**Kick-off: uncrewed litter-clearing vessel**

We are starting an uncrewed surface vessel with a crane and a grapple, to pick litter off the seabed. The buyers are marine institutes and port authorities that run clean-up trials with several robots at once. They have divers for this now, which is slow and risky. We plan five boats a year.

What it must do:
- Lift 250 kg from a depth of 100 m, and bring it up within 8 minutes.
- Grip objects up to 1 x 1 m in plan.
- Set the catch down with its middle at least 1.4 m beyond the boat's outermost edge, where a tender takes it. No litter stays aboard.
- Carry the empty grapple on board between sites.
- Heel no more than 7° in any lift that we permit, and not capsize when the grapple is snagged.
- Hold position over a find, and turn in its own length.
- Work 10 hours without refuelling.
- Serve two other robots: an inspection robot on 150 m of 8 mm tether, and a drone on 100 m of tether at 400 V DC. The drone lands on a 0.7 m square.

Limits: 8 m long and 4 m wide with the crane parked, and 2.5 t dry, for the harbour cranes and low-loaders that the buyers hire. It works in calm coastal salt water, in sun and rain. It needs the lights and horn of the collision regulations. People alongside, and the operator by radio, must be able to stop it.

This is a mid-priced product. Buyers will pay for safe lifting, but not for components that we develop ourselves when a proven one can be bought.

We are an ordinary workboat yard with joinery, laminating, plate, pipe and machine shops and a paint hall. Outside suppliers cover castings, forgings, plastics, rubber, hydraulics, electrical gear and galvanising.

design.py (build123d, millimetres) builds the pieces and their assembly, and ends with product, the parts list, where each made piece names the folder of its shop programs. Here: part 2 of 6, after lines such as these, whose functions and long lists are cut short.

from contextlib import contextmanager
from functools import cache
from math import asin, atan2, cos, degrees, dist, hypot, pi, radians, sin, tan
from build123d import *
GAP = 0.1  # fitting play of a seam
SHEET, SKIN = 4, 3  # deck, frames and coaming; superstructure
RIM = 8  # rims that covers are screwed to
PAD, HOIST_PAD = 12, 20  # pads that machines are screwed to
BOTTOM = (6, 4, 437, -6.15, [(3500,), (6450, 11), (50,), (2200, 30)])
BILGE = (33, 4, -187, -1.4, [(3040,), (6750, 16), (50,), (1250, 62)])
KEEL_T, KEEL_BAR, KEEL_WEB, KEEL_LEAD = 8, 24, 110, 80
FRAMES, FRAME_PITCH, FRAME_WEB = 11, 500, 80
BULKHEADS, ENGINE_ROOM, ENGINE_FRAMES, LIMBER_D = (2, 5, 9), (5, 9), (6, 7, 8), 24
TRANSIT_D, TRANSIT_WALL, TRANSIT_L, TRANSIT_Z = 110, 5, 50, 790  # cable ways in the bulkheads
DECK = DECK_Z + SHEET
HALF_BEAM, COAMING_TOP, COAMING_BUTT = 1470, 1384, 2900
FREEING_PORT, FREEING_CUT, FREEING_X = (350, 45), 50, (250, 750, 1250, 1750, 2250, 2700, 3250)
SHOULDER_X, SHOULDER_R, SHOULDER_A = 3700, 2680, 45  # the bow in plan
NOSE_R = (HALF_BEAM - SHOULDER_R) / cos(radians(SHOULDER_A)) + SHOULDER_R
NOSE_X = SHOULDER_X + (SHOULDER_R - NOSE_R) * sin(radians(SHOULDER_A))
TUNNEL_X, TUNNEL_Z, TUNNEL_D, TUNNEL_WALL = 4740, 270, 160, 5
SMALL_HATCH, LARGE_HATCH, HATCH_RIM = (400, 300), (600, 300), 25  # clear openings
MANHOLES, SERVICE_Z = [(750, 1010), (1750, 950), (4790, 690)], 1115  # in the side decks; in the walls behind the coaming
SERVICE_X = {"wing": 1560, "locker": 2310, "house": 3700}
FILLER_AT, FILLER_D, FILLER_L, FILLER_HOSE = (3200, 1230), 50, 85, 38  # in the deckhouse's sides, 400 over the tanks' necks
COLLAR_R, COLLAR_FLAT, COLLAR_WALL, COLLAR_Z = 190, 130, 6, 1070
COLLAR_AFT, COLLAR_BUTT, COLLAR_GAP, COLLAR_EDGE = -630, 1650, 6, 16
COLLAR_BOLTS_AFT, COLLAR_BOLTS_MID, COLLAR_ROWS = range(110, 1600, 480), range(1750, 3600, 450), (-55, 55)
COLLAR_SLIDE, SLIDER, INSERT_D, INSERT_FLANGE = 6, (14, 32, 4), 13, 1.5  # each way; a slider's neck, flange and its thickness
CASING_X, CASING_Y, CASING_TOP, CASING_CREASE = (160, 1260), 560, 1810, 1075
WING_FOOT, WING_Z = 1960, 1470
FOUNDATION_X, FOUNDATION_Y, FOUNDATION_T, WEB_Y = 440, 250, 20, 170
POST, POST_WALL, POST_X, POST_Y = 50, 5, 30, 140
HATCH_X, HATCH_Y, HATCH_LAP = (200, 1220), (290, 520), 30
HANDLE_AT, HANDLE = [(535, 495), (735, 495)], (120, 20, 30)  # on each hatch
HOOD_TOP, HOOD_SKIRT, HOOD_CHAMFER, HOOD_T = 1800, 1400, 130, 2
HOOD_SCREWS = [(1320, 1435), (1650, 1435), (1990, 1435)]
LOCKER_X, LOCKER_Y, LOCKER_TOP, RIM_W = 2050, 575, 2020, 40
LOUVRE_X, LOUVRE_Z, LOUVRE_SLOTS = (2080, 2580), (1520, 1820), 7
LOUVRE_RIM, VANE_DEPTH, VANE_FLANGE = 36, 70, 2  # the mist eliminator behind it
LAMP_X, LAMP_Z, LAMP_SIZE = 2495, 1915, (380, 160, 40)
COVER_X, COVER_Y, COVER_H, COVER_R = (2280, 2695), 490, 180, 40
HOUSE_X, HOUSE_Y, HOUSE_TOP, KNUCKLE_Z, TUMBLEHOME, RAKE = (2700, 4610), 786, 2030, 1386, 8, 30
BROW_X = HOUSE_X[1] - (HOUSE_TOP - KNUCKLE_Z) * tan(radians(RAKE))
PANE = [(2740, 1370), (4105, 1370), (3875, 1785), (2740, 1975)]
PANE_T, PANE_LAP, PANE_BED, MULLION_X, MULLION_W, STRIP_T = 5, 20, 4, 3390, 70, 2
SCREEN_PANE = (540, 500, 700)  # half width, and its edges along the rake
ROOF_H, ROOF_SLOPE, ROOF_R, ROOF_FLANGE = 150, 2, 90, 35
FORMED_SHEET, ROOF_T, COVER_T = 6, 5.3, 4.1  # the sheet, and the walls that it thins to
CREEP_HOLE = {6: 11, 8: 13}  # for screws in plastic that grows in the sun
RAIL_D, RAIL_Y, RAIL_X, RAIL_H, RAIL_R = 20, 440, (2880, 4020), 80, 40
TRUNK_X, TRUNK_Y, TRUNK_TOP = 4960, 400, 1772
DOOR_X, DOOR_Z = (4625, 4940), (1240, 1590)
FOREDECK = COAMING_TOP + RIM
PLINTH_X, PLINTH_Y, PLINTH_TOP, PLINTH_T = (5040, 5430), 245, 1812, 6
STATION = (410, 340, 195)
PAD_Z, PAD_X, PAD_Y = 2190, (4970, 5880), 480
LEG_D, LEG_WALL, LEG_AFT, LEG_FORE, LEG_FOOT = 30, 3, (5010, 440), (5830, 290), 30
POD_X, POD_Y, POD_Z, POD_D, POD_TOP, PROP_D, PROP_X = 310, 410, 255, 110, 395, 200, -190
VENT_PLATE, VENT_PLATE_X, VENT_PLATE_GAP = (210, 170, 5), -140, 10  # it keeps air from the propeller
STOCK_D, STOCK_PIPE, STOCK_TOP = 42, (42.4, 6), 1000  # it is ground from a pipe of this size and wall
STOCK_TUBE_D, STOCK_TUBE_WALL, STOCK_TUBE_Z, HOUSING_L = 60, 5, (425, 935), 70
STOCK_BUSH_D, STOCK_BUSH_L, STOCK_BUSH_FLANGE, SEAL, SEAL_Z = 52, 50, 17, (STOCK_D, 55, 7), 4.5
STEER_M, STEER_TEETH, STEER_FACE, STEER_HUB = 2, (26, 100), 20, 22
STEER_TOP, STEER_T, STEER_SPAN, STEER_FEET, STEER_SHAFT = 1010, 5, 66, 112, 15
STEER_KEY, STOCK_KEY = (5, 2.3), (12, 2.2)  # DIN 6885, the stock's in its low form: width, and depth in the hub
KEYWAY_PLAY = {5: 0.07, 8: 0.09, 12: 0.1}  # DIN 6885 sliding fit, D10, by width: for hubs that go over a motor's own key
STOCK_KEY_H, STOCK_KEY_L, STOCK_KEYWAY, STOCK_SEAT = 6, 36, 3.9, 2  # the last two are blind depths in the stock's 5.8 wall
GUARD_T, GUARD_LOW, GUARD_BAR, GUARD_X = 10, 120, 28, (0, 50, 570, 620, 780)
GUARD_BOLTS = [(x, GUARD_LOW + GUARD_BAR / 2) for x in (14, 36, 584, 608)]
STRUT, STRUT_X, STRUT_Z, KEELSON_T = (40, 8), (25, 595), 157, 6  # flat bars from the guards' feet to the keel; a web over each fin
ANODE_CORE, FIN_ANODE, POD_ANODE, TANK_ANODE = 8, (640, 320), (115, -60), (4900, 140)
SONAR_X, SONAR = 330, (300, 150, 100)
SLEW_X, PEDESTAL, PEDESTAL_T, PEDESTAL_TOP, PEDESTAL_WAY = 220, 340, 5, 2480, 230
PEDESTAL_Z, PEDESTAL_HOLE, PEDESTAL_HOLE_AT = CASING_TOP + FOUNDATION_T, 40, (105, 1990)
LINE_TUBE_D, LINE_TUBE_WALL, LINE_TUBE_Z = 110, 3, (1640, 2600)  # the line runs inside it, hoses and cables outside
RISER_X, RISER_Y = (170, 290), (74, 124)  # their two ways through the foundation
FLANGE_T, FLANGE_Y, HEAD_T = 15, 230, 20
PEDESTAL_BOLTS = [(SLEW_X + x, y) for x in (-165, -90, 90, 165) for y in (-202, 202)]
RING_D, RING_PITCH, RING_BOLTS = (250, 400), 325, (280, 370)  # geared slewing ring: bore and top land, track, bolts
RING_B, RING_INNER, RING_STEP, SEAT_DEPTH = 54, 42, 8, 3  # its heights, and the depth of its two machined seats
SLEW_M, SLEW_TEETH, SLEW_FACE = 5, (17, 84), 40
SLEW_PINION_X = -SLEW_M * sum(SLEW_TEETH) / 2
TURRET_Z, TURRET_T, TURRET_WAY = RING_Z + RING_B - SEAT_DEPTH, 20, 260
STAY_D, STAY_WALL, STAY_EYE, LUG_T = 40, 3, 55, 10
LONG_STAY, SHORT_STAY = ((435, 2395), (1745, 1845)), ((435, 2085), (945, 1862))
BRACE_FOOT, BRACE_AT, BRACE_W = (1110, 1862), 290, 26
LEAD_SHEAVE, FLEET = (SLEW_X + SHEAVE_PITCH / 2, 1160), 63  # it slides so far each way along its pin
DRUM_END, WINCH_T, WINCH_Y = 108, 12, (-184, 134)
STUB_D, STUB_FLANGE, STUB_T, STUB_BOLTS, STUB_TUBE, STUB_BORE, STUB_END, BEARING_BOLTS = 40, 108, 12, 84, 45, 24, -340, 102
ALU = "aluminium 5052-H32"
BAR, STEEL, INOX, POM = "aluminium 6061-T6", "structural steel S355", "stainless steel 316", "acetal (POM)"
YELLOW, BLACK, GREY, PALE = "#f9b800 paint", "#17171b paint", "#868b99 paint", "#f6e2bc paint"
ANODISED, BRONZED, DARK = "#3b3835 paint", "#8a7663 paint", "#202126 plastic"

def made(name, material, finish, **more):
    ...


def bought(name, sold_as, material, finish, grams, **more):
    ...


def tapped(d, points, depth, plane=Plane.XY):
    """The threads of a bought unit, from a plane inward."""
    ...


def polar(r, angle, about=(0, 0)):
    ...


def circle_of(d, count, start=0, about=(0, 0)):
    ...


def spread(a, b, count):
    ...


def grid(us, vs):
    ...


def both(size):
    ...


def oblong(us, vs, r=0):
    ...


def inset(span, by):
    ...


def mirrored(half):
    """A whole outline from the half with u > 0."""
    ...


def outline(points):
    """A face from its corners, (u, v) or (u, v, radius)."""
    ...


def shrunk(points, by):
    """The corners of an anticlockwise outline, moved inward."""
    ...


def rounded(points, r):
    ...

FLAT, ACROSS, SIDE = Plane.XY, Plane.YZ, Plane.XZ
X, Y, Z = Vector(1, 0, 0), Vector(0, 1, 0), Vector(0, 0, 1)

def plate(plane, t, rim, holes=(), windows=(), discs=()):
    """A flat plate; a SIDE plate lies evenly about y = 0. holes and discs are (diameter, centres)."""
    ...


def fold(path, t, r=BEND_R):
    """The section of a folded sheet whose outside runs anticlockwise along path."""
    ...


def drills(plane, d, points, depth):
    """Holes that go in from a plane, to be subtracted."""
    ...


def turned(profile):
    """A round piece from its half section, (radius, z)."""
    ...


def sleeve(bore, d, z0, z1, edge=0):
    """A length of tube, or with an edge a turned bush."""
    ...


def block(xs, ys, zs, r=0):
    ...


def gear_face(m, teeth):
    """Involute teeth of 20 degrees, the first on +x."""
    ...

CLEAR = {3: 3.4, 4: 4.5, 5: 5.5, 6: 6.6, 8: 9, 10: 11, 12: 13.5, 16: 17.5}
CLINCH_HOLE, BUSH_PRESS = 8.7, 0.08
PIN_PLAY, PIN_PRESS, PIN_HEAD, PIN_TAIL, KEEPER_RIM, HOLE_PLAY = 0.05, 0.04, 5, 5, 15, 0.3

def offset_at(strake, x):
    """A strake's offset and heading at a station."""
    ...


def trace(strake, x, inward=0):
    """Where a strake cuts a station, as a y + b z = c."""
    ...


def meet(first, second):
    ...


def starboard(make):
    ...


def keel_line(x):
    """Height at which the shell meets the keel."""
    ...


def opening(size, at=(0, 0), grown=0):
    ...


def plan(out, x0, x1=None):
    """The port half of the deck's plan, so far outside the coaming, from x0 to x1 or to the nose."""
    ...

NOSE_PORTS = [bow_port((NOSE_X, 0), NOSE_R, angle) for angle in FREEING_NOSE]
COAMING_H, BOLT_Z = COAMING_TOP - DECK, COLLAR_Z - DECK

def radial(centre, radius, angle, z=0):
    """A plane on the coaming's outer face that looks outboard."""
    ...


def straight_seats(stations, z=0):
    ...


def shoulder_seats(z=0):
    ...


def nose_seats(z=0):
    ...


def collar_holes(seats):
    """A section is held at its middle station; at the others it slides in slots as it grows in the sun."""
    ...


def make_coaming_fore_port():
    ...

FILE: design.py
@made("Coaming fore starboard", ALU, YELLOW)
def make_coaming_fore_starboard():
    return starboard(make_coaming_fore_port)


@made("Coaming nose", ALU, YELLOW)
def make_coaming_nose():
    sweep_a = 90 - SHOULDER_A - degrees(GAP / 2 / NOSE_R)
    with BuildPart() as coaming:
        with BuildSketch(Plane((NOSE_X, 0, 0), (*polar(1, -sweep_a), 0), (*polar(1, -sweep_a - 90), 0))):
            add(outline(oblong((NOSE_R - SHEET, NOSE_R), (0, COAMING_H))))
        revolve(axis=Axis((NOSE_X, 0, 0), (0, 0, 1)), revolution_arc=2 * sweep_a)
        add(collar_holes(nose_seats(BOLT_Z)), mode=Mode.SUBTRACT)
        for port in NOSE_PORTS:
            add(plate(FLAT, FREEING_PORT[1], port), mode=Mode.SUBTRACT)
    return coaming.part


@made("Tunnel", BAR, BLACK)
def make_tunnel():
    with BuildPart() as tunnel:
        with BuildSketch(SIDE):
            Circle(TUNNEL_D / 2)
            Circle(TUNNEL_D / 2 - TUNNEL_WALL, mode=Mode.SUBTRACT)
        extrude(amount=2 * TUNNEL_HALF, both=True)
        for side in (1, -1):
            split(bisect_by=Plane((0, side * TUNNEL_HALF, 0), z_dir=(TUNNEL_MITRE[0], side, -TUNNEL_MITRE[1])), keep=Keep.BOTTOM)
        top = Plane.XY.offset(TUNNEL_D / 2)
        add(drills(top, CLEAR[8], BOW_SCREWS, 2 * TUNNEL_WALL), mode=Mode.SUBTRACT)
        add(drills(top, STAB_D + 1, [(0, 0)], 2 * TUNNEL_WALL), mode=Mode.SUBTRACT)
    return tunnel.part


TUNNEL_HALF = round(meet(trace(BILGE, TUNNEL_X), (0, 1, TUNNEL_Z))[0] + 16)
TUNNEL_MITRE = tan(offset_at(BILGE, TUNNEL_X)[1]) / sin(radians(BILGE[0])), 1 / tan(radians(BILGE[0]))
TUNNEL_CUT = degrees(atan2(TUNNEL_MITRE[1], 1)), degrees(atan2(TUNNEL_MITRE[0], 1))  # the saw's mitre and bevel
BOW_SCREWS, STAB_D, STAB_DEPTH = grid([0], both(35)), 16, 8  # the thruster's plug, and how far it enters


@made("Tunnel pad", ALU, BLACK)
def make_tunnel_pad():  # a flat, watertight seat for the thruster's screws and plug
    return plate(FLAT, PAD, oblong(both(18), both(52), 8), [(CLEAR[8], BOW_SCREWS), (20, [(0, 0)])])


# ---------------------------------------------------------------- collar

def collar_section(wall):
    """The D section, outboard of the coaming's face at u = 0 and of the inserts' flanges."""
    with BuildSketch() as section:
        with Locations((COLLAR_FLAT, 0)):
            Circle(COLLAR_R - wall)
        split(bisect_by=Plane.YZ.offset(INSERT_FLANGE + wall))
        fillet(section.vertices().group_by(Axis.X)[0], 2 * COLLAR_EDGE - wall)
    return section.sketch


def collar_straight(x0, x1, wall, dome=False):
    r, middle = COLLAR_R - wall, HALF_BEAM + COLLAR_FLAT
    with BuildPart() as body:
        if dome:
            with BuildSketch(Plane.XY):
                add(outline([(x0 + wall, middle), (x1 - COLLAR_GAP - wall, middle), (x1 - COLLAR_GAP - wall, middle + r),
                             (x0 + wall, middle + r, r - 1)]))
            revolve(axis=Axis((0, middle, 0), (1, 0, 0)))
            split(bisect_by=Plane((0, HALF_BEAM + INSERT_FLANGE + wall, 0), z_dir=(0, 1, 0)))
            flat = body.faces().filter_by(Axis.Y)[0]
            fillet(flat.edges().sort_by(Axis.X)[:-1], 2 * COLLAR_EDGE - wall)
        else:
            with BuildSketch(Plane((x0 + COLLAR_GAP + wall, HALF_BEAM, 0), (0, 1, 0), (1, 0, 0))):
                add(collar_section(wall))
            extrude(amount=x1 - x0 - 2 * (COLLAR_GAP + wall), dir=(1, 0, 0))
        fillet([e for end in body.faces().filter_by(Axis.X) if end.area > 100 for e in end.edges()], COLLAR_EDGE - wall)
    return body.part


def collar_curved(centre, radius, a0, a1, wall):
    with BuildPart() as body:
        with BuildSketch(Plane((*polar(radius, a0, centre), 0), (*polar(1, a0), 0), (*polar(1, a0 - 90), 0))):
            add(collar_section(wall))
        revolve(axis=Axis((*centre, 0), (0, 0, 1)), revolution_arc=a1 - a0)
        for angle, way in ((a0, 90), (a1, -90)):
            split(bisect_by=Plane((*centre, 0), z_dir=(*polar(1, angle + way), 0)).offset(COLLAR_GAP + wall))
        fillet([e for end in body.faces().filter_by(GeomType.PLANE) for e in end.edges()], COLLAR_EDGE - wall)
    return body.part


COLLARS = {
    "aft": (lambda wall: collar_straight(COLLAR_AFT, COLLAR_BUTT, wall, dome=True), straight_seats(COLLAR_BOLTS_AFT)),
    "mid": (lambda wall: collar_straight(COLLAR_BUTT, SHOULDER_X, wall), straight_seats(COLLAR_BOLTS_MID)),
    "shoulder": (lambda wall: collar_curved((SHOULDER_X, HALF_BEAM - SHOULDER_R), SHOULDER_R, 90 - SHOULDER_A, 90, wall), shoulder_seats()),
    "nose": (lambda wall: collar_curved((NOSE_X, 0), NOSE_R, SHOULDER_A - 90, 90 - SHOULDER_A, wall), nose_seats()),
}


def collar(which):
    body, seats = COLLARS[which]
    with BuildPart() as float_:
        add(body(0))
        add(body(COLLAR_WALL), mode=Mode.SUBTRACT)
        for seat in seats:
            add(drills(seat.offset(INSERT_FLANGE + COLLAR_WALL + 1), INSERT_D, [(0, 0)], COLLAR_WALL + 2), mode=Mode.SUBTRACT)
    return float_.part


@made("Collar aft", "HDPE", "#33353f plastic")
def make_collar_aft():
    return collar("aft")


@made("Collar mid", "HDPE", "#33353f plastic")
def make_collar_mid():
    return collar("mid")


@made("Collar shoulder", "HDPE", "#33353f plastic")
def make_collar_shoulder():
    return collar("shoulder")


@made("Collar nose", "HDPE", "#33353f plastic")
def make_collar_nose():
    return collar("nose")


@bought("Collar insert", "blind rivet nut M8 for plastics, bulbing, closed end, sealed flange 28, grip 4 to 7", INOX, "stainless steel", 24,
        set=True, threads=tapped(8, [(0, 0)], 13, Plane.XY.offset(-12)))
def make_collar_insert():  # its bulb is spread behind the wall
    r, back = INSERT_D / 2, -INSERT_FLANGE - COLLAR_WALL
    return turned([(4.5, 0), (4.5, -12), (4, -12), (4, -25), (0, -25), (0, -27), (5.5, -27), (5.5, back - 2), (15, back - 2), (15, back),
                   (r, back), (r, -INSERT_FLANGE), (14, 0.2 - INSERT_FLANGE), (14, 0)])


SLIDER_L = SHEET + 2 * GAP + SLIDER[2]


@made("Collar slider", BAR, "#55585e aluminium")
def make_collar_slider():  # the screw clamps it to the insert, and leaves the coaming free between them
    (neck, flange, t), bore = SLIDER, CLEAR[8] / 2
    return turned([(bore, 0), (neck / 2 - 0.5, 0), (neck / 2, 0.5), (neck / 2, SLIDER_L - t), (flange / 2, SLIDER_L - t),
                   (flange / 2, SLIDER_L), (bore, SLIDER_L)])


# ---------------------------------------------------------------- casing, hood and locker

CASING_ROOF = CASING_TOP + RIM
CASING_IN = CASING_Y - SKIN
HATCH_SCREWS = grid(spread(HATCH_X[0] + 10, HATCH_X[1] - 10, 3), inset(HATCH_Y, -HATCH_LAP / 2))
STOP_AT = grid(both(380), [1560])  # stop buttons on the aft wall
RESET_AT, STERN_LIGHT_AT = (480, 1560), (-480, 1700)
STERN_CAMERA_AT, HANDLE_SCREWS = (300, 1430), grid(both(HANDLE[0] / 2 - 10), [0])
STOP_SCREWS = grid([0], both(24))
SONAR_WAY, SONAR_HOLE = (60, 990), 16
SCUPPERS = [oblong((y - 30, y + 30), (DECK - 20, DECK + 20), 10) for y in (-490, 0, 490)]  # the casing drains aft


def around(centres, points):
    return [(u + a, v + b) for u, v in centres for a, b in points]


def both_sides(points):
    return points + [(u, -v) for u, v in points]


@made("Casing side", ALU, YELLOW)
def make_casing_side():
    return plate(SIDE, SKIN, oblong((CASING_X[0], CASING_CREASE), (DECK, CASING_TOP)))


@made("Wing", ALU, YELLOW)
def make_wing():
    rim = [(CASING_CREASE, DECK), (LOCKER_X, DECK), (LOCKER_X, WING_Z), (WING_FOOT, WING_Z, 80), (CASING_X[1], CASING_TOP),
           (CASING_CREASE, CASING_TOP)]
    return plate(SIDE, SKIN, rim, [(CLEAR[6], HOOD_SCREWS)], [opening(LARGE_HATCH, (SERVICE_X["wing"], SERVICE_Z))])


@made("Casing aft wall", ALU, YELLOW)
def make_casing_aft_wall():
    units = [*STOP_AT, RESET_AT, STERN_CAMERA_AT, STERN_LIGHT_AT]
    return plate(ACROSS, SKIN, oblong(both(CASING_IN), (DECK, CASING_TOP)),
                 [(CLEAR[5], around(units, STOP_SCREWS)), (14, units), (SONAR_HOLE, [SONAR_WAY])], SCUPPERS)


@made("Casing frame", ALU, YELLOW)
def make_casing_frame():
    leg = CASING_IN - FRAME_WEB
    return plate(ACROSS, SHEET, mirrored([(leg, CASING_TOP - 2 * FRAME_WEB, 80), (leg, DECK), (CASING_IN, DECK), (CASING_IN, CASING_TOP)]))


@made("Casing roof", ALU, YELLOW)
def make_casing_roof():
    hatches = [oblong(HATCH_X, [side * y for y in HATCH_Y][::side], 20) for side in (1, -1)]
    notch = oblong((0, FOUNDATION_X), both(FOUNDATION_Y))
    return plate(FLAT, RIM, oblong(CASING_X, both(CASING_Y)), [(6, both_sides(HATCH_SCREWS))], [*hatches, notch])


@made("Casing hatch", ALU, GREY)
def make_casing_hatch():
    return plate(FLAT, SKIN, oblong(inset(HATCH_X, -HATCH_LAP), inset(HATCH_Y, -HATCH_LAP), 25),
                 [(CLEAR[6], HATCH_SCREWS + around(HANDLE_AT, HANDLE_SCREWS))])


@bought("Hatch handle", "bow handle 120 mm, tapped M6 from behind at 100 mm", "PA6-GF30", DARK, 45, threads=tapped(6, HANDLE_SCREWS, -12))
def make_hatch_handle():
    half, wide, high = HANDLE[0] / 2, *HANDLE[1:]
    with BuildPart() as handle:
        add(plate(SIDE, wide, mirrored([(half - 20, high - 8, 8), (half - 20, 0), (half, 0), (half, high, 14)])))
        add(drills(Plane.XY, 6, HANDLE_SCREWS, -12), mode=Mode.SUBTRACT)
    return handle.part


@made("Foundation web", ALU, YELLOW)
def make_foundation_web():
    x = CASING_X[0] + SKIN
    return plate(SIDE, RIM, [(x, DECK), (FOUNDATION_X + 180, DECK), (FOUNDATION_X, CASING_TOP), (x, CASING_TOP)],
                 [(130, [LEAD_SHEAVE]), (180, [(330, 1380), (310, 1630)])])


@made("Foundation post", BAR, YELLOW)
def make_foundation_post():
    with BuildPart() as post:
        with BuildSketch():
            RectangleRounded(POST, POST, POST_WALL + 1)
            RectangleRounded(POST - 2 * POST_WALL, POST - 2 * POST_WALL, 1, mode=Mode.SUBTRACT)
        extrude(amount=CASING_TOP - DECK)
    return post.part


@made("Foundation", ALU, YELLOW)
def make_foundation():
    rim = [(0, -FOUNDATION_Y, 30), (FOUNDATION_X, -FOUNDATION_Y), (FOUNDATION_X, FOUNDATION_Y), (0, FOUNDATION_Y, 30)]
    return plate(FLAT, FOUNDATION_T, rim, [(CLEAR[16], PEDESTAL_BOLTS), (LINE_TUBE_D + HOLE_PLAY, [(SLEW_X, 0)])],
                 [oblong(RISER_X, [side * y for y in RISER_Y][::side], 15) for side in (1, -1)])


@made("Line tube", BAR, YELLOW)
def make_line_tube():
    return sleeve(LINE_TUBE_D - 2 * LINE_TUBE_WALL, LINE_TUBE_D, *LINE_TUBE_Z)


@made("Stay lug", ALU, YELLOW)
def make_stay_lug():
    feet = SHORT_STAY[1], BRACE_FOOT
    return plate(SIDE, LUG_T, [(feet[0][0] - 70, CASING_ROOF), (feet[1][0] + 70, CASING_ROOF), (feet[1][0] + 30, feet[1][1] + 30, 30),
                               (feet[0][0] - 30, feet[0][1] + 30, 30)], [(CLEAR[16], feet)])


@made("Chainplate", ALU, YELLOW)
def make_chainplate():
    x, z = LONG_STAY[1]
    return plate(SIDE, LUG_T, [(x + 30, DECK), (LOCKER_X, DECK), (LOCKER_X, z - 200), (x + 30, z + 35, 40), (x - 30, z + 35, 25),
                               (x - 30, z - 200)], [(CLEAR[16], [(x, z)]), (150, [(x + 160, 1150), (x + 140, 1450)])])


@made("Winch hood", ALU, GREY)
def make_winch_hood():
    y = CASING_IN - GAP
    half = [(y, HOOD_SKIRT), (y, HOOD_TOP - HOOD_CHAMFER), (y - HOOD_CHAMFER, HOOD_TOP)]
    with BuildPart() as hood:
        with BuildSketch(ACROSS.offset(CASING_X[1] + 2)):
            add(fold(mirrored(half), HOOD_T))
        extrude(amount=LOCKER_X - CASING_X[1] - 4)
        add(block((LONG_STAY[1][0] - 40, LONG_STAY[1][0] + 130), both(LUG_T / 2 + 3), (HOOD_TOP - 10, HOOD_TOP), 4), mode=Mode.SUBTRACT)
        add(drills(SIDE.offset(CASING_Y), CLINCH_HOLE, HOOD_SCREWS, 2 * CASING_Y), mode=Mode.SUBTRACT)
    return hood.part


LOUVRE_AT, LOUVRE_SCREWS = (sum(LOUVRE_X) / 2, sum(LOUVRE_Z) / 2), grid(inset(LOUVRE_X, LOUVRE_RIM / 2), inset(LOUVRE_Z, LOUVRE_RIM / 2))
LAMP_SCREWS = grid(both(LAMP_SIZE[0] / 2 - 20), [0])
LOCKER_NUTS = LOUVRE_SCREWS + around([(LAMP_X, LAMP_Z)], LAMP_SCREWS)
LOCKER_SCREWS = grid(spread(LOCKER_X + 60, HOUSE_X[0] - 60, 3), both(LOCKER_Y - RIM_W / 2 - 2))
LOCKER_WAY = (330, 1050)
LID_Z = LOCKER_TOP + RIM + SKIN
COVER_SCREWS = grid(inset(COVER_X, 60), both(COVER_Y - 15))
RADAR_X, RADAR_SCREWS, GNSS_Y, SAFETY_AERIAL_AT = 2510, grid(both(70), both(70)), 290, (2410, -165)


@made("Locker wall", ALU, YELLOW)
def make_locker_wall():
    side = SIDE.offset(LOCKER_Y)
    with BuildPart() as wall:
        with BuildSketch(Plane.XY.offset(DECK)):
            add(fold([(HOUSE_X[0], LOCKER_Y), (LOCKER_X, LOCKER_Y), (LOCKER_X, -LOCKER_Y), (HOUSE_X[0], -LOCKER_Y)], SKIN))
        extrude(amount=LOCKER_TOP - DECK)
        with BuildSketch(side):
            add(outline(oblong(inset(LOUVRE_X, LOUVRE_RIM), inset(LOUVRE_Z, LOUVRE_RIM), 15)))
            add(outline(opening(SMALL_HATCH, (SERVICE_X["locker"], SERVICE_Z))))
        extrude(amount=-2 * LOCKER_Y, mode=Mode.SUBTRACT)
        add(drills(side, CLINCH_HOLE, LOCKER_NUTS, 2 * LOCKER_Y), mode=Mode.SUBTRACT)
        add(drills(side, 14, [(LAMP_X, LAMP_Z)], 2 * LOCKER_Y), mode=Mode.SUBTRACT)
        add(drills(ACROSS.offset(LOCKER_X + SKIN), TRANSIT_D + 2 * GAP, grid(both(LOCKER_WAY[0]), [LOCKER_WAY[1]]), SKIN), mode=Mode.SUBTRACT)
    return wall.part


def rim_ring(xs, y, screws):
    return plate(FLAT, RIM, oblong(xs, both(y), 10), [(6, screws)], [oblong(inset(xs, RIM_W), both(y - RIM_W), 20)])


@made("Locker rim", ALU, YELLOW)
def make_locker_rim():
    return rim_ring((LOCKER_X, HOUSE_X[0]), LOCKER_Y, LOCKER_SCREWS)


@made("Locker lid", ALU, YELLOW)
def make_locker_lid():
    aerials = [*grid([RADAR_X], both(GNSS_Y)), SAFETY_AERIAL_AT]
    holes = [(CLEAR[6], LOCKER_SCREWS + around([(RADAR_X, 0)], RADAR_SCREWS) + around(aerials, STOP_SCREWS)), (CLINCH_HOLE, COVER_SCREWS),
             (14, [(RADAR_X, 0), *aerials])]
    return plate(FLAT, SKIN, oblong((LOCKER_X, HOUSE_X[0] - 1), both(LOCKER_Y), 10), holes)


@made("Louvre", ALU, BLACK)
def make_louvre():
    slots = [oblong(inset(LOUVRE_X, 45), (z - 7, z + 7), 5) for z in spread(*inset(LOUVRE_Z, 52), LOUVRE_SLOTS)]
    return plate(SIDE, SKIN, oblong(LOUVRE_X, LOUVRE_Z, 12), [(CLEAR[6], LOUVRE_SCREWS)], slots)


@bought("Mist eliminator", "marine air intake 500 x 300: vane mist eliminator with coalescing filter, drains outward, IP55", "aluminium",
        BLACK, 1700)
def make_mist_eliminator():
    """Its flange lies on the wall at z = 0, and its upright vanes stand inside"""
    us, vs = (both((b - a) / 2) for a, b in (LOUVRE_X, LOUVRE_Z))
    case = oblong(inset(us, LOUVRE_RIM + 1), inset(vs, LOUVRE_RIM + 1), 15)
    throat = oblong(inset(us, LOUVRE_RIM + 3), inset(vs, LOUVRE_RIM + 3), 13)
    with BuildPart() as intake:
        with BuildSketch(SIDE):
            for u in range(-250, 250, 25):
                edge = [(u, 0), (u + 35, -VANE_DEPTH / 2), (u, -VANE_DEPTH)]
                add(outline(edge + [(a + 1.5, z) for a, z in edge[::-1]]))
        extrude(amount=vs[1], both=True)
        add(plate(FLAT.offset(-VANE_DEPTH), VANE_DEPTH, case), mode=Mode.INTERSECT)
        add(plate(FLAT.offset(-VANE_DEPTH), VANE_DEPTH, case, windows=[throat]))
        add(plate(FLAT, VANE_FLANGE, oblong(us, vs, 12), [(CLEAR[6], around([(-LOUVRE_AT[0], -LOUVRE_AT[1])], LOUVRE_SCREWS))], [throat]))
    return intake.part


def dome(xs, y, high, slope, drafts, r, skin):
    """A mound on a slab, as the forming tool has it, grown by skin; drafts are aft, side and fore."""
    x0, x1 = inset(xs, ROOF_FLANGE)
    lean = lambda way, draft: Vector(way) * cos(radians(draft)) + Vector(0, 0, sin(radians(draft)))
    walls = [Plane((x0, 0, 0), z_dir=lean((-1, 0, 0), drafts[0])), Plane((x1, 0, 0), z_dir=lean((1, 0, 0), drafts[2])),
             *(Plane((0, side * (y - ROOF_FLANGE), 0), z_dir=lean((0, side, 0), drafts[1])) for side in (1, -1)),
             Plane((x0, 0, high), z_dir=lean((1, 0, 0), 90 - slope))]
    with BuildPart() as mound:
        add(block(inset(xs, -60), both(y + 60), (-10, 2 * high)))
        for wall in walls:
            split(bisect_by=wall.offset(skin), keep=Keep.BOTTOM)
        fillet(mound.edges().filter_by(lambda e: e.center().Z > 0), r + skin)
        add(block(inset(xs, -60), both(y + 60), (-20, skin)))
        fillet(mound.faces().filter_by(Axis.Z).filter_by(lambda f: abs(f.center().Z - skin) < 0.01)[0].inner_wires()[0].edges(), 10 - skin)
    return mound.part


ROOF_X, ROOF_Y = (HOUSE_X[0], round(BROW_X)), 632
ROOF = (ROOF_X, ROOF_Y, ROOF_H, ROOF_SLOPE, (15, 25, 40), ROOF_R)
COVER = (COVER_X, COVER_Y, COVER_H, 0, (22, 20, 6), COVER_R)
ROOF_SCREWS = grid(spread(*inset(ROOF_X, 70), 5), both(ROOF_Y - 16))
ROOF_TOP = Plane((ROOF_X[0] + ROOF_FLANGE, 0, ROOF_H), (cos(radians(ROOF_SLOPE)), 0, -sin(radians(ROOF_SLOPE))),
                 (sin(radians(ROOF_SLOPE)), 0, cos(radians(ROOF_SLOPE))))
RAIL_FEET = grid([x - ROOF_TOP.origin.X for x in RAIL_X], both(RAIL_Y))
MAST_AT, MAST_H = (165, 0), 260  # on the roof's top; the masthead light stands a metre over the side lights


def formed(shape, wall, screws):
    xs, y = shape[:2]
    with BuildPart() as shell:
        add(dome(*shape, wall))
        add(dome(*shape, 0), mode=Mode.SUBTRACT)
        add(block(xs, both(y), (0, 400)), mode=Mode.INTERSECT)
        add(drills(Plane.XY.offset(wall), CREEP_HOLE[6], screws, wall), mode=Mode.SUBTRACT)
    return shell.part


@made("Sensor cover", "ASA", "#a9adc2 plastic")
def make_sensor_cover():
    return formed(COVER, COVER_T, COVER_SCREWS)


@made("Roof", "ASA", "#fbf2c8 plastic")
def make_roof():
    with BuildPart() as roof:
        add(formed(ROOF, ROOF_T, ROOF_SCREWS))
        for d, points in ((CREEP_HOLE[8], [*RAIL_FEET, MAST_AT]), (CLEAR[6], around([MAST_AT], STOP_SCREWS))):
            add(drills(ROOF_TOP.offset(ROOF_T), d, points, ROOF_T), mode=Mode.SUBTRACT)
    return roof.part


TAP_DEPTH = 18


def hoop(d, span, high, r):
    """A bent rod that stands on two tapped ends."""
    with BuildPart() as rod:
        with BuildLine():
            FilletPolyline((0, 0, 0), (0, 0, high), (span, 0, high), (span, 0, 0), radius=r)
        with BuildSketch():
            Circle(d / 2)
        sweep()
        add(drills(Plane.XY, 8, [(0, 0), (span, 0)], -TAP_DEPTH), mode=Mode.SUBTRACT)
    return rod.part


@made("Roof rail", "aluminium 6061-T4", "#3a3a30 paint")
def make_roof_rail():
    return hoop(RAIL_D, RAIL_X[1] - RAIL_X[0], RAIL_H, RAIL_R)


# ---------------------------------------------------------------- deckhouse, trunk and drone station

LEAN = radians(TUMBLEHOME)
SIDE_FOOT = DECK + SKIN / 2 * sin(LEAN)
HOUSE_WAY = (100, 1120)
# Air comes in by the louvres and their mist eliminators, passes panel, blower and generator, and leaves by the trunk under the foredeck
FAN_AT, FAN_D, FAN_SIZE, FAN_SCREWS, VENT_Y, VENT_Z = (-330, 1700), 180, (200, 200, 70), grid(both(70), both(115)), (100, 330), (1190, 1330)
VENTS = [oblong(ys, VENT_Z, 20) for ys in (VENT_Y, (-VENT_Y[1], -VENT_Y[0]))]


def house_y(z):
    """The inner face of the deckhouse's side."""
    return HOUSE_Y - (z - SIDE_FOOT) * tan(LEAN) - SKIN / 2 / cos(LEAN) - 0.1


def up_side(points):
    return [(x, (z - DECK) / cos(LEAN)) for x, z in points]


HOUSE_HATCH, HOUSE_FILLER = up_side([(SERVICE_X["house"], SERVICE_Z), FILLER_AT])

@made("House side", ALU, YELLOW)
def make_house_side():
    top = HOUSE_TOP - SKIN * sin(LEAN)
    rim = up_side([(HOUSE_X[0], DECK), (HOUSE_X[1], DECK), (HOUSE_X[1], KNUCKLE_Z), (BROW_X, top), (HOUSE_X[0], top)])
    with BuildSketch() as side:
        add(outline(rim))
        with BuildSketch(mode=Mode.SUBTRACT):
            add(outline(rounded(shrunk(up_side(PANE), PANE_LAP), 15)))
            add(outline(oblong((MULLION_X - MULLION_W / 2, MULLION_X + MULLION_W / 2), (0, top))), mode=Mode.SUBTRACT)
    return plate(SIDE, SKIN, side.sketch, [(FILLER_D + 2 * GAP, [HOUSE_FILLER])], [opening(LARGE_HATCH, HOUSE_HATCH)])


@made("Side pane", "acrylic", "#1d1813 plastic")
def make_side_pane():
    return plate(SIDE, PANE_T, rounded(up_side(PANE), 20))


GLAZING = "polyurethane glazing bead 20 x 4, elastic, cured in place"


@bought("Side pane bed", GLAZING + ", 3.6 m", "rubber", "black rubber", 340)
def make_side_pane_bed():  # the pane grows on it in the sun
    return plate(SIDE, PANE_BED, rounded(up_side(PANE), 20), windows=[rounded(shrunk(up_side(PANE), PANE_LAP), 15)])


@bought("Front pane bed", GLAZING + ", 2.5 m", "rubber", "black rubber", 240)
def make_front_pane_bed():
    half, *edges = SCREEN_PANE
    return plate(ACROSS, PANE_BED, oblong(both(half), edges, 20), windows=[oblong(both(half - PANE_LAP), inset(edges, PANE_LAP), 15)])


@made("Mullion strip", ALU, "#3f424c paint")
def make_mullion_strip():
    (x0, z0), (x1, z1) = PANE[2:]
    head = lambda x: z0 + (z1 - z0) * (x - x0) / (x1 - x0) - 4
    a, b = MULLION_X - MULLION_W / 2, MULLION_X + MULLION_W / 2
    return plate(SIDE, STRIP_T, up_side([(a, PANE[0][1] + 4), (b, PANE[0][1] + 4), (b, head(b)), (a, head(a))]))


@made("House aft wall", ALU, YELLOW)
def make_house_aft_wall():
    return plate(ACROSS, SKIN, mirrored([(house_y(z), z) for z in (DECK, HOUSE_TOP)]), [(TRANSIT_D, [HOUSE_WAY]), (FAN_D, [FAN_AT]),
            (CLINCH_HOLE, around([FAN_AT], FAN_SCREWS))])


@made("House front wall", ALU, YELLOW)
def make_house_front_wall():
    return plate(ACROSS, SKIN, mirrored([(house_y(z), z) for z in (DECK, KNUCKLE_Z - SKIN * sin(radians(RAKE)))]),
                 [(TRANSIT_D, [TRUNK_WAY])], VENTS)


@made("Windscreen", ALU, YELLOW)
def make_windscreen():
    half, *edges = SCREEN_PANE
    rim = mirrored([(house_y(z), (z - KNUCKLE_Z) / cos(radians(RAKE))) for z in (KNUCKLE_Z, HOUSE_TOP)])
    return plate(ACROSS, SKIN, rim, windows=[oblong(both(half - PANE_LAP), inset(edges, PANE_LAP), 15)])


@made("Front pane", "acrylic", "#1d1813 plastic")
def make_front_pane():
    return plate(ACROSS, PANE_T, oblong(both(SCREEN_PANE[0]), SCREEN_PANE[1:], 20))


@made("House rim", ALU, YELLOW)
def make_house_rim():
    return rim_ring(ROOF_X, ROOF_Y, ROOF_SCREWS)


TRUNK_SPAN = (HOUSE_X[1] - (TRUNK_TOP - KNUCKLE_Z) * tan(radians(RAKE)) + GAP, TRUNK_X)
TRUNK_SCREWS = grid(spread(*inset(TRUNK_SPAN, 60), 3), both(TRUNK_Y - RIM_W / 2 - 2))
DOOR_SCREWS = grid(inset(DOOR_X, 18), inset(DOOR_Z, 18))
TRUNK_WAY = (0, 1120)  # through both its ends


@made("Trunk wall", ALU, YELLOW)
def make_trunk_wall():
    side = SIDE.offset(TRUNK_Y)
    with BuildPart() as wall:
        with BuildSketch(Plane.XY.offset(DECK)):
            add(fold([(BROW_X, -TRUNK_Y), (TRUNK_X, -TRUNK_Y), (TRUNK_X, TRUNK_Y), (BROW_X, TRUNK_Y)], SKIN))
        extrude(amount=TRUNK_TOP - DECK)
        with BuildSketch(side):
            add(outline([(BROW_X, DECK), (HOUSE_X[1] + GAP, DECK), (HOUSE_X[1] + GAP, KNUCKLE_Z), (BROW_X + GAP, HOUSE_TOP),
                         (BROW_X, HOUSE_TOP)]))
            add(outline(oblong(inset(DOOR_X, 36), inset(DOOR_Z, 36), 20)))
        extrude(amount=-2 * TRUNK_Y, mode=Mode.SUBTRACT)
        add(drills(side, CLINCH_HOLE, DOOR_SCREWS, 2 * TRUNK_Y), mode=Mode.SUBTRACT)
        add(drills(ACROSS.offset(TRUNK_X), TRANSIT_D, [TRUNK_WAY], SKIN), mode=Mode.SUBTRACT)
        for vent in VENTS:
            add(plate(ACROSS.offset(TRUNK_X - SKIN), SKIN, vent), mode=Mode.SUBTRACT)
    return wall.part


@made("Trunk rim", ALU, YELLOW)
def make_trunk_rim():
    return rim_ring(TRUNK_SPAN, TRUNK_Y, TRUNK_SCREWS)


@made("Trunk lid", ALU, GREY)
def make_trunk_lid():
    return plate(FLAT, SKIN, oblong(TRUNK_SPAN, both(TRUNK_Y), 10), [(CLEAR[6], TRUNK_SCREWS)])


@made("Trunk door", ALU, PALE)
def make_trunk_door():
    return plate(SIDE, SKIN, oblong(DOOR_X, DOOR_Z, 15), [(CLEAR[6], DOOR_SCREWS)])


ROV_BOLTS = grid((5340, 5620), both(300))
FOOT_SCREWS = grid(both(LEG_FOOT), [0])
FOREDECK_WAYS, WAY_HOLE = [(5235, 0), (5520, 390), (5520, -390)], 40
SIDE_LIGHT_AT, HORN_AT = (5450, 680), (5150, 1700)  # on the foredeck; on the plinth's port side
STATION_X = sum(PLINTH_X) / 2


def ears(size, reach=15):
    """Where the screws of a boxed unit stand, beside its long sides."""
    return grid(both(size[0] / 2 - 30), both(size[1] / 2 + reach))


@made("Foredeck", ALU, YELLOW)
def make_foredeck():
    with BuildSketch() as deck:
        add(plan(0, TRUNK_X))
        mirror(about=Plane.XZ)
    lights = both_sides([SIDE_LIGHT_AT])
    return plate(FLAT, RIM, deck.sketch, [(8, ROV_BOLTS + both_sides(around([LEG_AFT], FOOT_SCREWS))), (WAY_HOLE, FOREDECK_WAYS),
                                          (CLEAR[5], around(lights, STOP_SCREWS)), (14, lights)])


@made("Plinth", ALU, YELLOW)
def make_plinth():
    top = Plane((STATION_X, 0, PLINTH_TOP))
    with BuildPart() as plinth:
        with BuildSketch(ACROSS.offset(PLINTH_X[0])):
            add(fold(mirrored([(PLINTH_Y, FOREDECK), (PLINTH_Y, PLINTH_TOP)]), PLINTH_T, 1.5 * PLINTH_T))
        extrude(amount=PLINTH_X[1] - PLINTH_X[0])
        add(drills(top, 6, ears(STATION), PLINTH_T), mode=Mode.SUBTRACT)
        add(drills(top, 30, [(0, 0)], PLINTH_T), mode=Mode.SUBTRACT)
        for d, points in ((CLEAR[5], around([HORN_AT], STOP_SCREWS)), (14, [HORN_AT])):
            add(drills(SIDE.offset(-PLINTH_Y), d, points, -PLINTH_T), mode=Mode.SUBTRACT)
    return plinth.part


@made("Landing pad", ALU, GREY)
def make_landing_pad():
    half = [(PAD_X[0], PAD_Y, 40), (PAD_X[1] - 260, PAD_Y, 150), (PAD_X[1], PAD_Y - 150, 40)]
    return plate(FLAT, SKIN, half + [(x, -y, r) for x, y, r in half[::-1]], [(40, [(STATION_X + 70, 0)])])


@made("Pad leg aft", BAR, "#4a4d57 paint")
def make_pad_leg_aft():
    return sleeve(LEG_D - 2 * LEG_WALL, LEG_D, FOREDECK + RIM, PAD_Z)


@made("Pad leg fore", BAR, "#4a4d57 paint")
def make_pad_leg_fore():
    return sleeve(LEG_D - 2 * LEG_WALL, LEG_D, FOREDECK + WINCH_T + RIM, PAD_Z)


@made("Pad foot", ALU, "#4a4d57 paint")
def make_pad_foot():
    return plate(FLAT, RIM, oblong(both(LEG_FOOT + 16), both(24), 12), [(CLEAR[8], FOOT_SCREWS), (10, [(0, 0)])])


# ---------------------------------------------------------------- pods and steering

def under_hull(x, y):
    return meet(trace(BOTTOM, x, -BOTTOM[1] / cos(radians(BOTTOM[3])) - GAP / 5), (1, 0, y))[1]


def guard_top(x):
    return x, under_hull(x, POD_Y - GUARD_T / 2)


@made("Guard post", ALU, BLACK)
def make_guard_post():
    a, b = GUARD_X[:2]
    return plate(SIDE, GUARD_T, [(a, GUARD_LOW, 8), (b, GUARD_LOW), (b, POD_TOP, 40), guard_top(b + 100), guard_top(a)],
                 [(CLEAR[8], GUARD_BOLTS[:2])])


@made("Guard fin", ALU, BLACK)
def make_guard_fin():
    a, b, c = GUARD_X[2:]
    return plate(SIDE, GUARD_T, [(a, GUARD_LOW), (b, GUARD_LOW, 15), guard_top(c), guard_top(a)], [(CLEAR[8], GUARD_BOLTS[2:]), (8, [FIN_ANODE])])


@made("Guard shoe", ALU, BLACK)
def make_guard_shoe():
    return plate(SIDE, GUARD_T, oblong((GUARD_X[0], GUARD_X[3] + 4), (GUARD_LOW, GUARD_LOW + GUARD_BAR), 8), [(8, GUARD_BOLTS)])


def strut_run(x):
    """Length and slope of the strut from a guard's foot up to the keel bar."""
    across, rise = POD_Y - (GUARD_T + KEEL_T) / 2, keel_line(x) - (KEEL_BAR + BOTTOM[1]) / 2 - STRUT_Z
    return hypot(across, rise), degrees(atan2(rise, across))


def guard_strut(x):
    """Along z, with both ends sawn to stand upright"""
    (long, slope), half = strut_run(x), STRUT[1] / 2
    skew = half * tan(radians(slope))
    return plate(ACROSS.offset(-STRUT[0] / 2), STRUT[0], [(-half, -skew), (half, skew), (half, long + skew), (-half, long - skew)])


@made("Post strut", BAR, BLACK)
def make_post_strut():
    return guard_strut(STRUT_X[0])


@made("Fin strut", BAR, BLACK)
def make_fin_strut():
    return guard_strut(STRUT_X[1])


@made("Guard keelson", ALU, GREY)
def make_guard_keelson():  # it leads the fin's load into frame and bulkhead, and drains at its lowest corner
    a, b = FRAME_PITCH + SHEET, 2 * FRAME_PITCH
    floor = lambda x, up=0: (x, meet(trace(BOTTOM, x), (1, 0, POD_Y + KEELSON_T / 2))[1] + up)
    return plate(SIDE, KEELSON_T, [floor(a), floor(b - LIMBER_D), floor(b, LIMBER_D), floor(b, FRAME_WEB), floor(a, FRAME_WEB)])


@made("Stock tube", BAR, BLACK)
def make_stock_tube():
    return sleeve(STOCK_TUBE_D - 2 * STOCK_TUBE_WALL, STOCK_TUBE_D, *inset(STOCK_TUBE_Z, HOUSING_L))


@made("Stock housing", BAR, BLACK)
def make_stock_housing():
    bore, seat, r, deep = STOCK_TUBE_D / 2 - STOCK_TUBE_WALL, STOCK_BUSH_D / 2, STOCK_TUBE_D / 2, STOCK_BUSH_L + 2
    return turned([(bore, -HOUSING_L), (r, -HOUSING_L), (r, 0), (seat + 0.5, 0), (seat, -1), (seat, -deep), (bore, -deep)])


@made("Stock bush", POM, "white plastic")
def make_stock_bush():
    bore, seat, rim, seal = STOCK_D / 2 + 0.15, (STOCK_BUSH_D + BUSH_PRESS) / 2, 32, SEAL[1] / 2
    return turned([(bore + 1, -STOCK_BUSH_L), (seat - 1, -STOCK_BUSH_L), (seat, 1 - STOCK_BUSH_L), (seat, 0), (rim, 0),
                   (rim, STOCK_BUSH_FLANGE - 0.5), (rim - 0.5, STOCK_BUSH_FLANGE),
                   (seal + 0.5, STOCK_BUSH_FLANGE), (seal, STOCK_BUSH_FLANGE - 0.5), (seal, SEAL_Z), (bore, SEAL_Z),
                   (bore, 1 - STOCK_BUSH_L)])


@bought("Stock seal", "rotary shaft seal 42 x 55 x 7, type A, nbr", "rubber NBR", "black rubber", 13)
def make_stock_seal():
    bore, d, wide = SEAL
    return turned([(bore / 2, wide - 3), (bore / 2 + 2, wide - 1.5), (d / 2 - 1.5, wide - 1.5), (d / 2 - 1.5, 0), (d / 2, 0), (d / 2, wide),
                   (bore / 2, wide)])


STEER_HUB_Z, STEER_PHASE, WHEEL_LOCKS = STOCK_TUBE_Z[1] + STOCK_BUSH_FLANGE, 90 + 180 / STEER_TEETH[1], (0, 90)
STOCK_KEYWAY_W = STOCK_KEY[0] - PIN_PRESS  # P9
WHEEL_SEAT_R, STOCK_KEY_Z, WHEEL_LOCK_Z = (STOCK_D - PIN_PLAY) / 2, STEER_HUB_Z + (STEER_FACE + STEER_HUB) / 2, STEER_HUB_Z + STEER_FACE + STEER_HUB / 2
# The key takes the torque, with one set screw on its back; the other bears on the floor of a seat, and the pod hangs on it
KEYWAY_FLOOR = radial((0, 0), WHEEL_SEAT_R - STOCK_KEYWAY, WHEEL_LOCKS[0], STOCK_KEY_Z)
SEAT_FLOOR = radial((0, 0), WHEEL_SEAT_R - STOCK_SEAT, WHEEL_LOCKS[1], WHEEL_LOCK_Z)


def stock_profile():
    """The journal for bushes and seals, and the wheel's seat, over which the seals pass on a fitting sleeve."""
    r, seat = STOCK_D / 2, WHEEL_SEAT_R
    return [(r, POD_TOP + 3), (r, STEER_HUB_Z - 4), (seat, STEER_HUB_Z - 1), (seat, STOCK_TOP - 2), (seat - 0.25, STOCK_TOP)]


@made("Stock", INOX, "stainless steel")
def make_stock():
    bore, outside = STOCK_PIPE[0] / 2 - STOCK_PIPE[1], stock_profile()
    with BuildPart() as stock:
        add(turned([(bore, outside[0][1]), *outside, (bore, STOCK_TOP)]))
        with BuildSketch(KEYWAY_FLOOR):
            SlotOverall(STOCK_KEY_L + GAP, STOCK_KEYWAY_W)
        extrude(amount=STOCK_KEY_H, mode=Mode.SUBTRACT)
        add(drills(SEAT_FLOOR, STOCK_KEY[0], [(0, 0)], -STOCK_KEY_H), mode=Mode.SUBTRACT)
    return stock.part


@bought("Stock key", "parallel key DIN 6885-3 A 12 x 6 x 36, stainless", INOX, "stainless steel", 19)
def make_stock_key():
    with BuildPart() as key:
        with BuildSketch():
            SlotOverall(STOCK_KEY_L, STOCK_KEY[0])
        extrude(amount=STOCK_KEY_H)
    return key.part


STUB_HOLES = circle_of(STUB_BOLTS, 6)


def shaft_flange(shaft):
    return plate(FLAT, STUB_T, None, [(CLEAR[10], STUB_HOLES), (shaft + HOLE_PLAY, [(0, 0)])], discs=[(STUB_FLANGE, [(0, 0)])])


@made("Shaft flange", INOX, "stainless steel")
def make_shaft_flange():
    return shaft_flange(STUB_D)


@made("Stock flange", INOX, "stainless steel")
def make_stock_flange():
    return shaft_flange(STOCK_D)


def hub_blank(m, teeth, face, hub_d, hub_l, bore):
    r, tip, hub, top = bore / 2, m * (teeth / 2 + 1), hub_d / 2, face + hub_l
    return turned([(r + 0.5, 0), (tip, 0), (tip, face), (hub, face), (hub, top - 1), (hub - 1, top), (r + 0.5, top), (r, top - 0.5),
                   (r, 0.5)])


def sliding(key):
    """The keyway of a hub that is pushed over this key by hand."""
    return key[0] + KEYWAY_PLAY[key[0]], key[1]


def hub_gear(sizes, screw, angles, key=None):
    """A spur gear with its hub on top, and set screws at these angles."""
    m, teeth, face, hub_d, hub_l, bore = sizes
    with BuildPart() as gear:
        add(hub_blank(*sizes))
        extrude(gear_face(m, teeth), face + hub_l, dir=(0, 0, 1), mode=Mode.INTERSECT)
        for angle in angles:
            add(drills(radial((0, 0), hub_d / 2, angle, face + hub_l / 2), screw, [(0, 0)], hub_d / 2), mode=Mode.SUBTRACT)
        if key:
            add(block((0, bore / 2 + key[1]), both(key[0] / 2), (0, face + hub_l)), mode=Mode.SUBTRACT)
    return gear.part


STEERING_WHEEL = (STEER_M, STEER_TEETH[1], STEER_FACE, 70, STEER_HUB, STOCK_D)
STEERING_PINION = (STEER_M, STEER_TEETH[0], STEER_FACE + 2, 40, 18, STEER_SHAFT + 0.03)


@made("Steering wheel", BAR, "#55585e aluminium")
def make_steering_wheel():
    return hub_gear(STEERING_WHEEL, 10, WHEEL_LOCKS, STOCK_KEY)


@made("Steering pinion", INOX, "stainless steel")
def make_steering_pinion():
    return hub_gear(STEERING_PINION, 6, (180,), sliding(STEER_KEY))


STEER_BOLTS, STEER_MOTOR_BOLTS, STEER_W = grid(both(24), both(STEER_FEET - 18)), circle_of(64, 4, 45), 42


@made("Steering pad", ALU, YELLOW)
def make_steering_pad():
    return plate(FLAT, PAD, oblong(both(STEER_W + 4), both(STEER_FEET + 4), 10), [(8, STEER_BOLTS)])


@made("Steering bracket", ALU, GREY)
def make_steering_bracket():
    foot = DECK + PAD + STEER_T
    with BuildPart() as bracket:
        with BuildSketch(ACROSS):
            add(fold(mirrored([(STEER_FEET, foot), (STEER_SPAN, foot), (STEER_SPAN, STEER_TOP)]), STEER_T, 7))
        extrude(amount=STEER_W, both=True)
        top = Plane.XY.offset(STEER_TOP)
        add(drills(top, CLEAR[8], STEER_BOLTS, STEER_TOP - DECK), mode=Mode.SUBTRACT)
        add(drills(top, CLEAR[6], STEER_MOTOR_BOLTS, STEER_T), mode=Mode.SUBTRACT)
        add(drills(top, 40.3, [(0, 0)], STEER_T), mode=Mode.SUBTRACT)
    return bracket.part


def gear_motor_case(d, long, shaft, pilot, screw, bolts):
    """Planetary stages, motor, brake and encoder in line; the face is z = 0 and the shaft points up."""
    r = d / 2
    with BuildPart() as case:
        add(turned([(shaft / 2 + 0.1, 3), (pilot / 2 - 0.02, 3), (pilot / 2 - 0.02, 0), (r, 0), (r, -0.42 * long), (r - 4, -0.44 * long),
                    (r - 4, -0.8 * long), (r - 9, -0.82 * long),
                    (r - 9, 4 - long), (r - 13, -long), (0, -long), (0, -0.4 * long), (shaft / 2 + 0.1, -0.4 * long)]))
        add(drills(Plane.XY, screw, bolts, 2.5 * screw), mode=Mode.SUBTRACT)
    return case.part


STEER_MOTOR = "planetary gear motor 80 mm, 48 V, 13 rpm, 25 N m, brake, absolute encoder"


@bought("Steering motor", STEER_MOTOR, "aluminium", BLACK, 3000, threads=tapped(6, STEER_MOTOR_BOLTS, 15))
def make_steering_motor():
    return gear_motor_case(80, 200, STEER_SHAFT, 40, 6, STEER_MOTOR_BOLTS)


@bought("Steering motor shaft", STEER_MOTOR, "steel", "steel", 190)
def make_steering_motor_shaft():
    with BuildPart() as shaft:
        add(sleeve(0, STEER_SHAFT, -79, 58, 0.5))
        add(block((0, STEER_SHAFT / 2 + STEER_KEY[1] - 0.3), both(STEER_KEY[0] / 2 - 0.02), (22, 55)))
    return shaft.part


def propeller(d, hub_d, hub_l, blades, pitch=28):
    """About z, with the middle of its hub at the origin."""
    span = d / 2 - hub_d / 4
    with BuildPart() as screw:
        add(turned([(0, -hub_l / 2), (hub_d / 2, -hub_l / 2, hub_d / 3), (hub_d / 2, hub_l / 2), (0, hub_l / 2)]))
        for k in range(blades):
            with BuildSketch(Plane(Rot(0, 0, 360 * k / blades) * Pos(d / 2 - span / 2, 0, 0) * Rot(pitch, 0, 0))):
                Ellipse(span / 2, d / 7)
            extrude(amount=d / 100, both=True)
    return screw.part


POD = "electric pod motor 48 V 4 kW, 2200 rpm, mechanical shaft seal, anti-ventilation plate, propeller 200 mm"
POD_PAD, POD_ANODE_SEAT = POD_TOP - POD_Z, Plane((POD_ANODE[0], 0, POD_ANODE[1]), X, -Z)


@bought("Pod", POD, "aluminium", BLACK, 15000,
        threads=tapped(10, STUB_HOLES, 18, Plane.XY.offset(POD_PAD)) + tapped(8, [(0, 0)], 12, POD_ANODE_SEAT))
def make_pod():
    r = POD_D / 2
    with BuildPart() as pod:
        with Locations(Rot(0, 90, 0)):
            add(turned([(12.6, -150), (32, -150), (r, -80, 150), (r, 190, r - 1), (0, 190), (0, 110), (40.5, 110), (40.5, -60),
                        (12.6, -60)]))
        with BuildSketch(Plane.XY.offset(r - 12)):
            Ellipse(50, 20)
        extrude(amount=POD_PAD - r)
        with BuildSketch(Plane((VENT_PLATE_X, 0, PROP_D / 2 + VENT_PLATE_GAP))):
            Ellipse(VENT_PLATE[0] / 2, VENT_PLATE[1] / 2)
        extrude(amount=VENT_PLATE[2])
        add(sleeve(0, STUB_FLANGE, POD_PAD - 22, POD_PAD, 2))
        add(drills(Plane.XY.offset(POD_PAD), 10, STUB_HOLES, 18), mode=Mode.SUBTRACT)
        add(drills(POD_ANODE_SEAT, 36, [(0, 0)], 15))
        add(drills(POD_ANODE_SEAT, 8, [(0, 0)], 12), mode=Mode.SUBTRACT)
    return pod.part


@bought("Pod propeller", POD, "bronze", "#4b3a30 bronze", 4200)
def make_pod_propeller():
    with BuildPart() as rotor:
        with Locations(Pos(PROP_X, 0, 0) * Rot(0, 90, 0)):
            add(propeller(PROP_D, 62, 76, 3))
        with Locations(Rot(0, 90, 0)):
            add(turned([(0, PROP_X), (12.5, PROP_X), (12.5, -59.5), (40, -59.5), (40, 109.5), (0, 109.5)]))
    return rotor.part


BOW = "rim-driven tunnel thruster 48 V 1 kW, 3000 rpm, for a 150 mm bore, with guard bars and a sunk wet-mate socket"
BOW_R = TUNNEL_D / 2 - TUNNEL_WALL


@bought("Bow thruster", BOW, "aluminium", DARK, 2600, threads=tapped(8, BOW_SCREWS, 14, Plane.XY.offset(BOW_R)))
def make_bow_thruster():
    with BuildPart() as ring:
        with Locations(Rot(90, 0, 0)):
            add(turned([(59, -55), (BOW_R - 2, -70), (BOW_R - 1, -69), (BOW_R - 1, 69), (BOW_R - 2, 70), (59, 55), (59, 20.5), (64, 20.5),
                        (64, -20.5), (59, -20.5)]))
        add(drills(Plane.XY.offset(BOW_R), 20, BOW_SCREWS, 5))
        for y, z in grid(both(64), (-36, 0, 36)):
            add(block(both((BOW_R ** 2 - z ** 2) ** 0.5 - 3), (y - 4, y + 4), (z - 2, z + 2)))
        with Locations(Rot(90, 0, 0)):
            add(sleeve(0, 2 * BOW_R - 0.1, -70, 70), mode=Mode.INTERSECT)
        add(drills(Plane.XY.offset(BOW_R), 8, BOW_SCREWS, 14), mode=Mode.SUBTRACT)
        add(drills(Plane.XY.offset(BOW_R), STAB_D, [(0, 0)], STAB_DEPTH + 1), mode=Mode.SUBTRACT)
    return ring.part


@bought("Thruster plug", "keyed wet-mate stab plug 3 x 25 A, with a captive M20 x 1.5 gland and face seal", "aluminium, hard anodised", DARK, 70,
        threads=[{"male": True, "d": 20, "pitch": 1.5, "from": (0, 0, 0), "to": (0, 0, -10)}])
def make_thruster_plug():  # it goes in through the pad once the thruster is in place
    r, tip = STAB_D / 2 - 0.05, -PAD - TUNNEL_WALL - STAB_DEPTH
    with BuildPart() as plug:
        with BuildSketch():
            RegularPolygon(13.5, 6, major_radius=False)
        extrude(amount=8)
        add(turned([(0, tip), (r - 1, tip), (r, tip + 1), (r, -10), (10, -10), (10, 25), (6, 45), (0, 45)]))
    return plug.part


@bought("Bow propeller", BOW, "PA6-GF30", "#8d8d92 plastic", 700)
def make_bow_propeller():
    with BuildPart() as rotor:
        with Locations(Rot(90, 0, 0)):
            add(propeller(122, 30, 36, 4))
            add(sleeve(116, 127.8, -20, 20))
    return rotor.part


def boxed(size, screw=6, r=12, feet=None, fins=0, lid=0):
    """A bought unit on a base plate, with cooling fins or a lid's seam."""
    x, y, z = size
    feet = feet or ears(size)
    reach = [max(abs(p[k]) + 1.5 * screw for p in feet) for k in (0, 1)]
    with BuildPart() as unit:
        add(block(both(x / 2), both(y / 2), (0, z), r))
        chamfer(unit.edges().group_by(Axis.Z)[-1], r / 3)
        add(block(both(max(x / 2 - r, reach[0])), both(max(y / 2 - r, reach[1])), (0, EAR_T), screw))
        add(drills(Plane.XY.offset(EAR_T), CLEAR[screw], feet, EAR_T), mode=Mode.SUBTRACT)
        for u in spread(*inset(both(x / 2), 2 * r), fins) if fins else ():
            add(block((u - 3, u + 3), both(y / 2), (z - 15, z)), mode=Mode.SUBTRACT)
        if lid:
            add(plate(Plane.XY.offset(z - lid), 3, oblong(both(x / 2 + 1), both(y / 2 + 1)),
                      windows=[oblong(both(x / 2 - 2), both(y / 2 - 2), r - 2)]), mode=Mode.SUBTRACT)
    return unit.part


EAR_T, BACK_FACE = 4, Plane((0, 0, 0), (1, 0, 0), (0, 0, -1))


def backed(case, screw=5, screws=STOP_SCREWS):
    """A small bought unit that two screws hold from behind."""
    with BuildPart() as unit:
        add(case)
        add(drills(BACK_FACE, screw, screws, 12), mode=Mode.SUBTRACT)
    return unit.part


@made("Sonar pad", ALU, BLACK)
def make_sonar_pad():
    return plate(FLAT, PAD, oblong(both(SONAR[0] / 2), both(SONAR[1] / 2 + 30), 20), [(8, ears(SONAR))])


@bought("Sonar", "multibeam sonar head 400 kHz, PoE 40 W", "titanium", DARK, 6500)
def make_sonar():
    return boxed(SONAR, 8, 45)


# ---------------------------------------------------------------- pedestal and slewing gear, about the slewing axis

PEDESTAL_FOOT = PEDESTAL_Z + FLANGE_T
INNER_BOLTS, OUTER_BOLTS = circle_of(RING_BOLTS[0], 16, 180 / 16), circle_of(RING_BOLTS[1], 14, 180 / 14)
SLEW_MOTOR_HOLES, SLEW_PILOT = circle_of(125, 8, 22.5), 100
SLEW_MOTOR_BOLTS = SLEW_MOTOR_HOLES[1:-1]  # the other two lie under the ring
SLEW_SHAFT, SLEW_KEY = 40, (12, 3.3)  # DIN 6885: width, and depth in the hub
SLEWING_PINION, PINION_TOP = (SLEW_M, SLEW_TEETH[0], SLEW_FACE + 2, 60, 20, SLEW_SHAFT + 0.03), TURRET_Z - 2
HEAD_SEAT, TURRET_SEAT, SEAT_EDGE = (RING_D[0] - 0.1, RING_PITCH + 3), (RING_PITCH - 3, RING_D[1] + 0.1), 0.5  # spigot and recess for the ring


def on_axis(points):
    return [(p[0] - SLEW_X, *p[1:]) for p in points]


@made("Pedestal flange", STEEL, YELLOW)
def make_pedestal_flange():
    return plate(FLAT, FLANGE_T, oblong(both(PEDESTAL / 2 + 25), both(FLANGE_Y), 20),
                 [(CLEAR[16], on_axis(PEDESTAL_BOLTS))], [oblong(both(PEDESTAL / 2 - 20), both(PEDESTAL / 2 - 20), 30)])


@made("Pedestal half", STEEL, YELLOW)
def make_pedestal_half():
    half = PEDESTAL / 2
    with BuildPart() as shell:
        with BuildSketch(Plane.XY.offset(PEDESTAL_FOOT)):
            add(fold(mirrored([(half, GAP / 2), (half, half)]), PEDESTAL_T, 2.5 * PEDESTAL_T))
        extrude(amount=PEDESTAL_TOP - PEDESTAL_FOOT)
        with BuildSketch(SIDE):
            add(outline(oblong(both(60), (1890, 2110), 35)))
            with Locations(PEDESTAL_HOLE_AT):
                Circle(PEDESTAL_HOLE / 2)
        extrude(amount=-half, mode=Mode.SUBTRACT)
    return shell.part


def ring_seat(seat):
    """The groove that is milled under z = 0 once the piece is welded in, with its lead-ins."""
    a, b = (d / 2 for d in seat)
    return turned([(a - SEAT_EDGE, 0), (a, -SEAT_EDGE), (a, -SEAT_DEPTH), (b, -SEAT_DEPTH), (b, -SEAT_EDGE), (b + SEAT_EDGE, 0)])


def pedestal_head_blank(pilot):
    half, nose, motor = PEDESTAL / 2 + 22, SLEW_PINION_X - 85, [(SLEW_PINION_X, 0)]
    rim = [(half, -half, 25), (half, half, 25), (-half, half, 25), (nose, 70, 50), (nose, -70, 50), (-half, -half, 25)]
    return plate(FLAT, HEAD_T, rim, [(12, INNER_BOLTS), (PEDESTAL_WAY, [(0, 0)]), (pilot, motor), (CLEAR[10], around(motor, SLEW_MOTOR_BOLTS))])


@made("Pedestal head", STEEL, YELLOW)
def make_pedestal_head():  # the ring's spigot and the motor's pilot are cut in one set-up, and set the gears' centres
    with BuildPart() as head:
        add(pedestal_head_blank(SLEW_PILOT))
        with Locations((0, 0, HEAD_T)):
            add(ring_seat(HEAD_SEAT), mode=Mode.SUBTRACT)
    return head.part


@made("Pedestal lug", STEEL, YELLOW)
def make_pedestal_lug():
    x = PEDESTAL / 2
    return plate(SIDE, LUG_T, [(x, -60), (LONG_STAY[0][0] - SLEW_X + 30, -30, 25), (LONG_STAY[0][0] - SLEW_X + 30, 30, 25), (x, 60)],
                 [(CLEAR[16], [(LONG_STAY[0][0] - SLEW_X, 0)])])


RING = "sealed four-point slewing ring 250 x 430 x 54, 84 induction-hardened teeth module 5, centring diameters 250 and 400, 30 kN m"
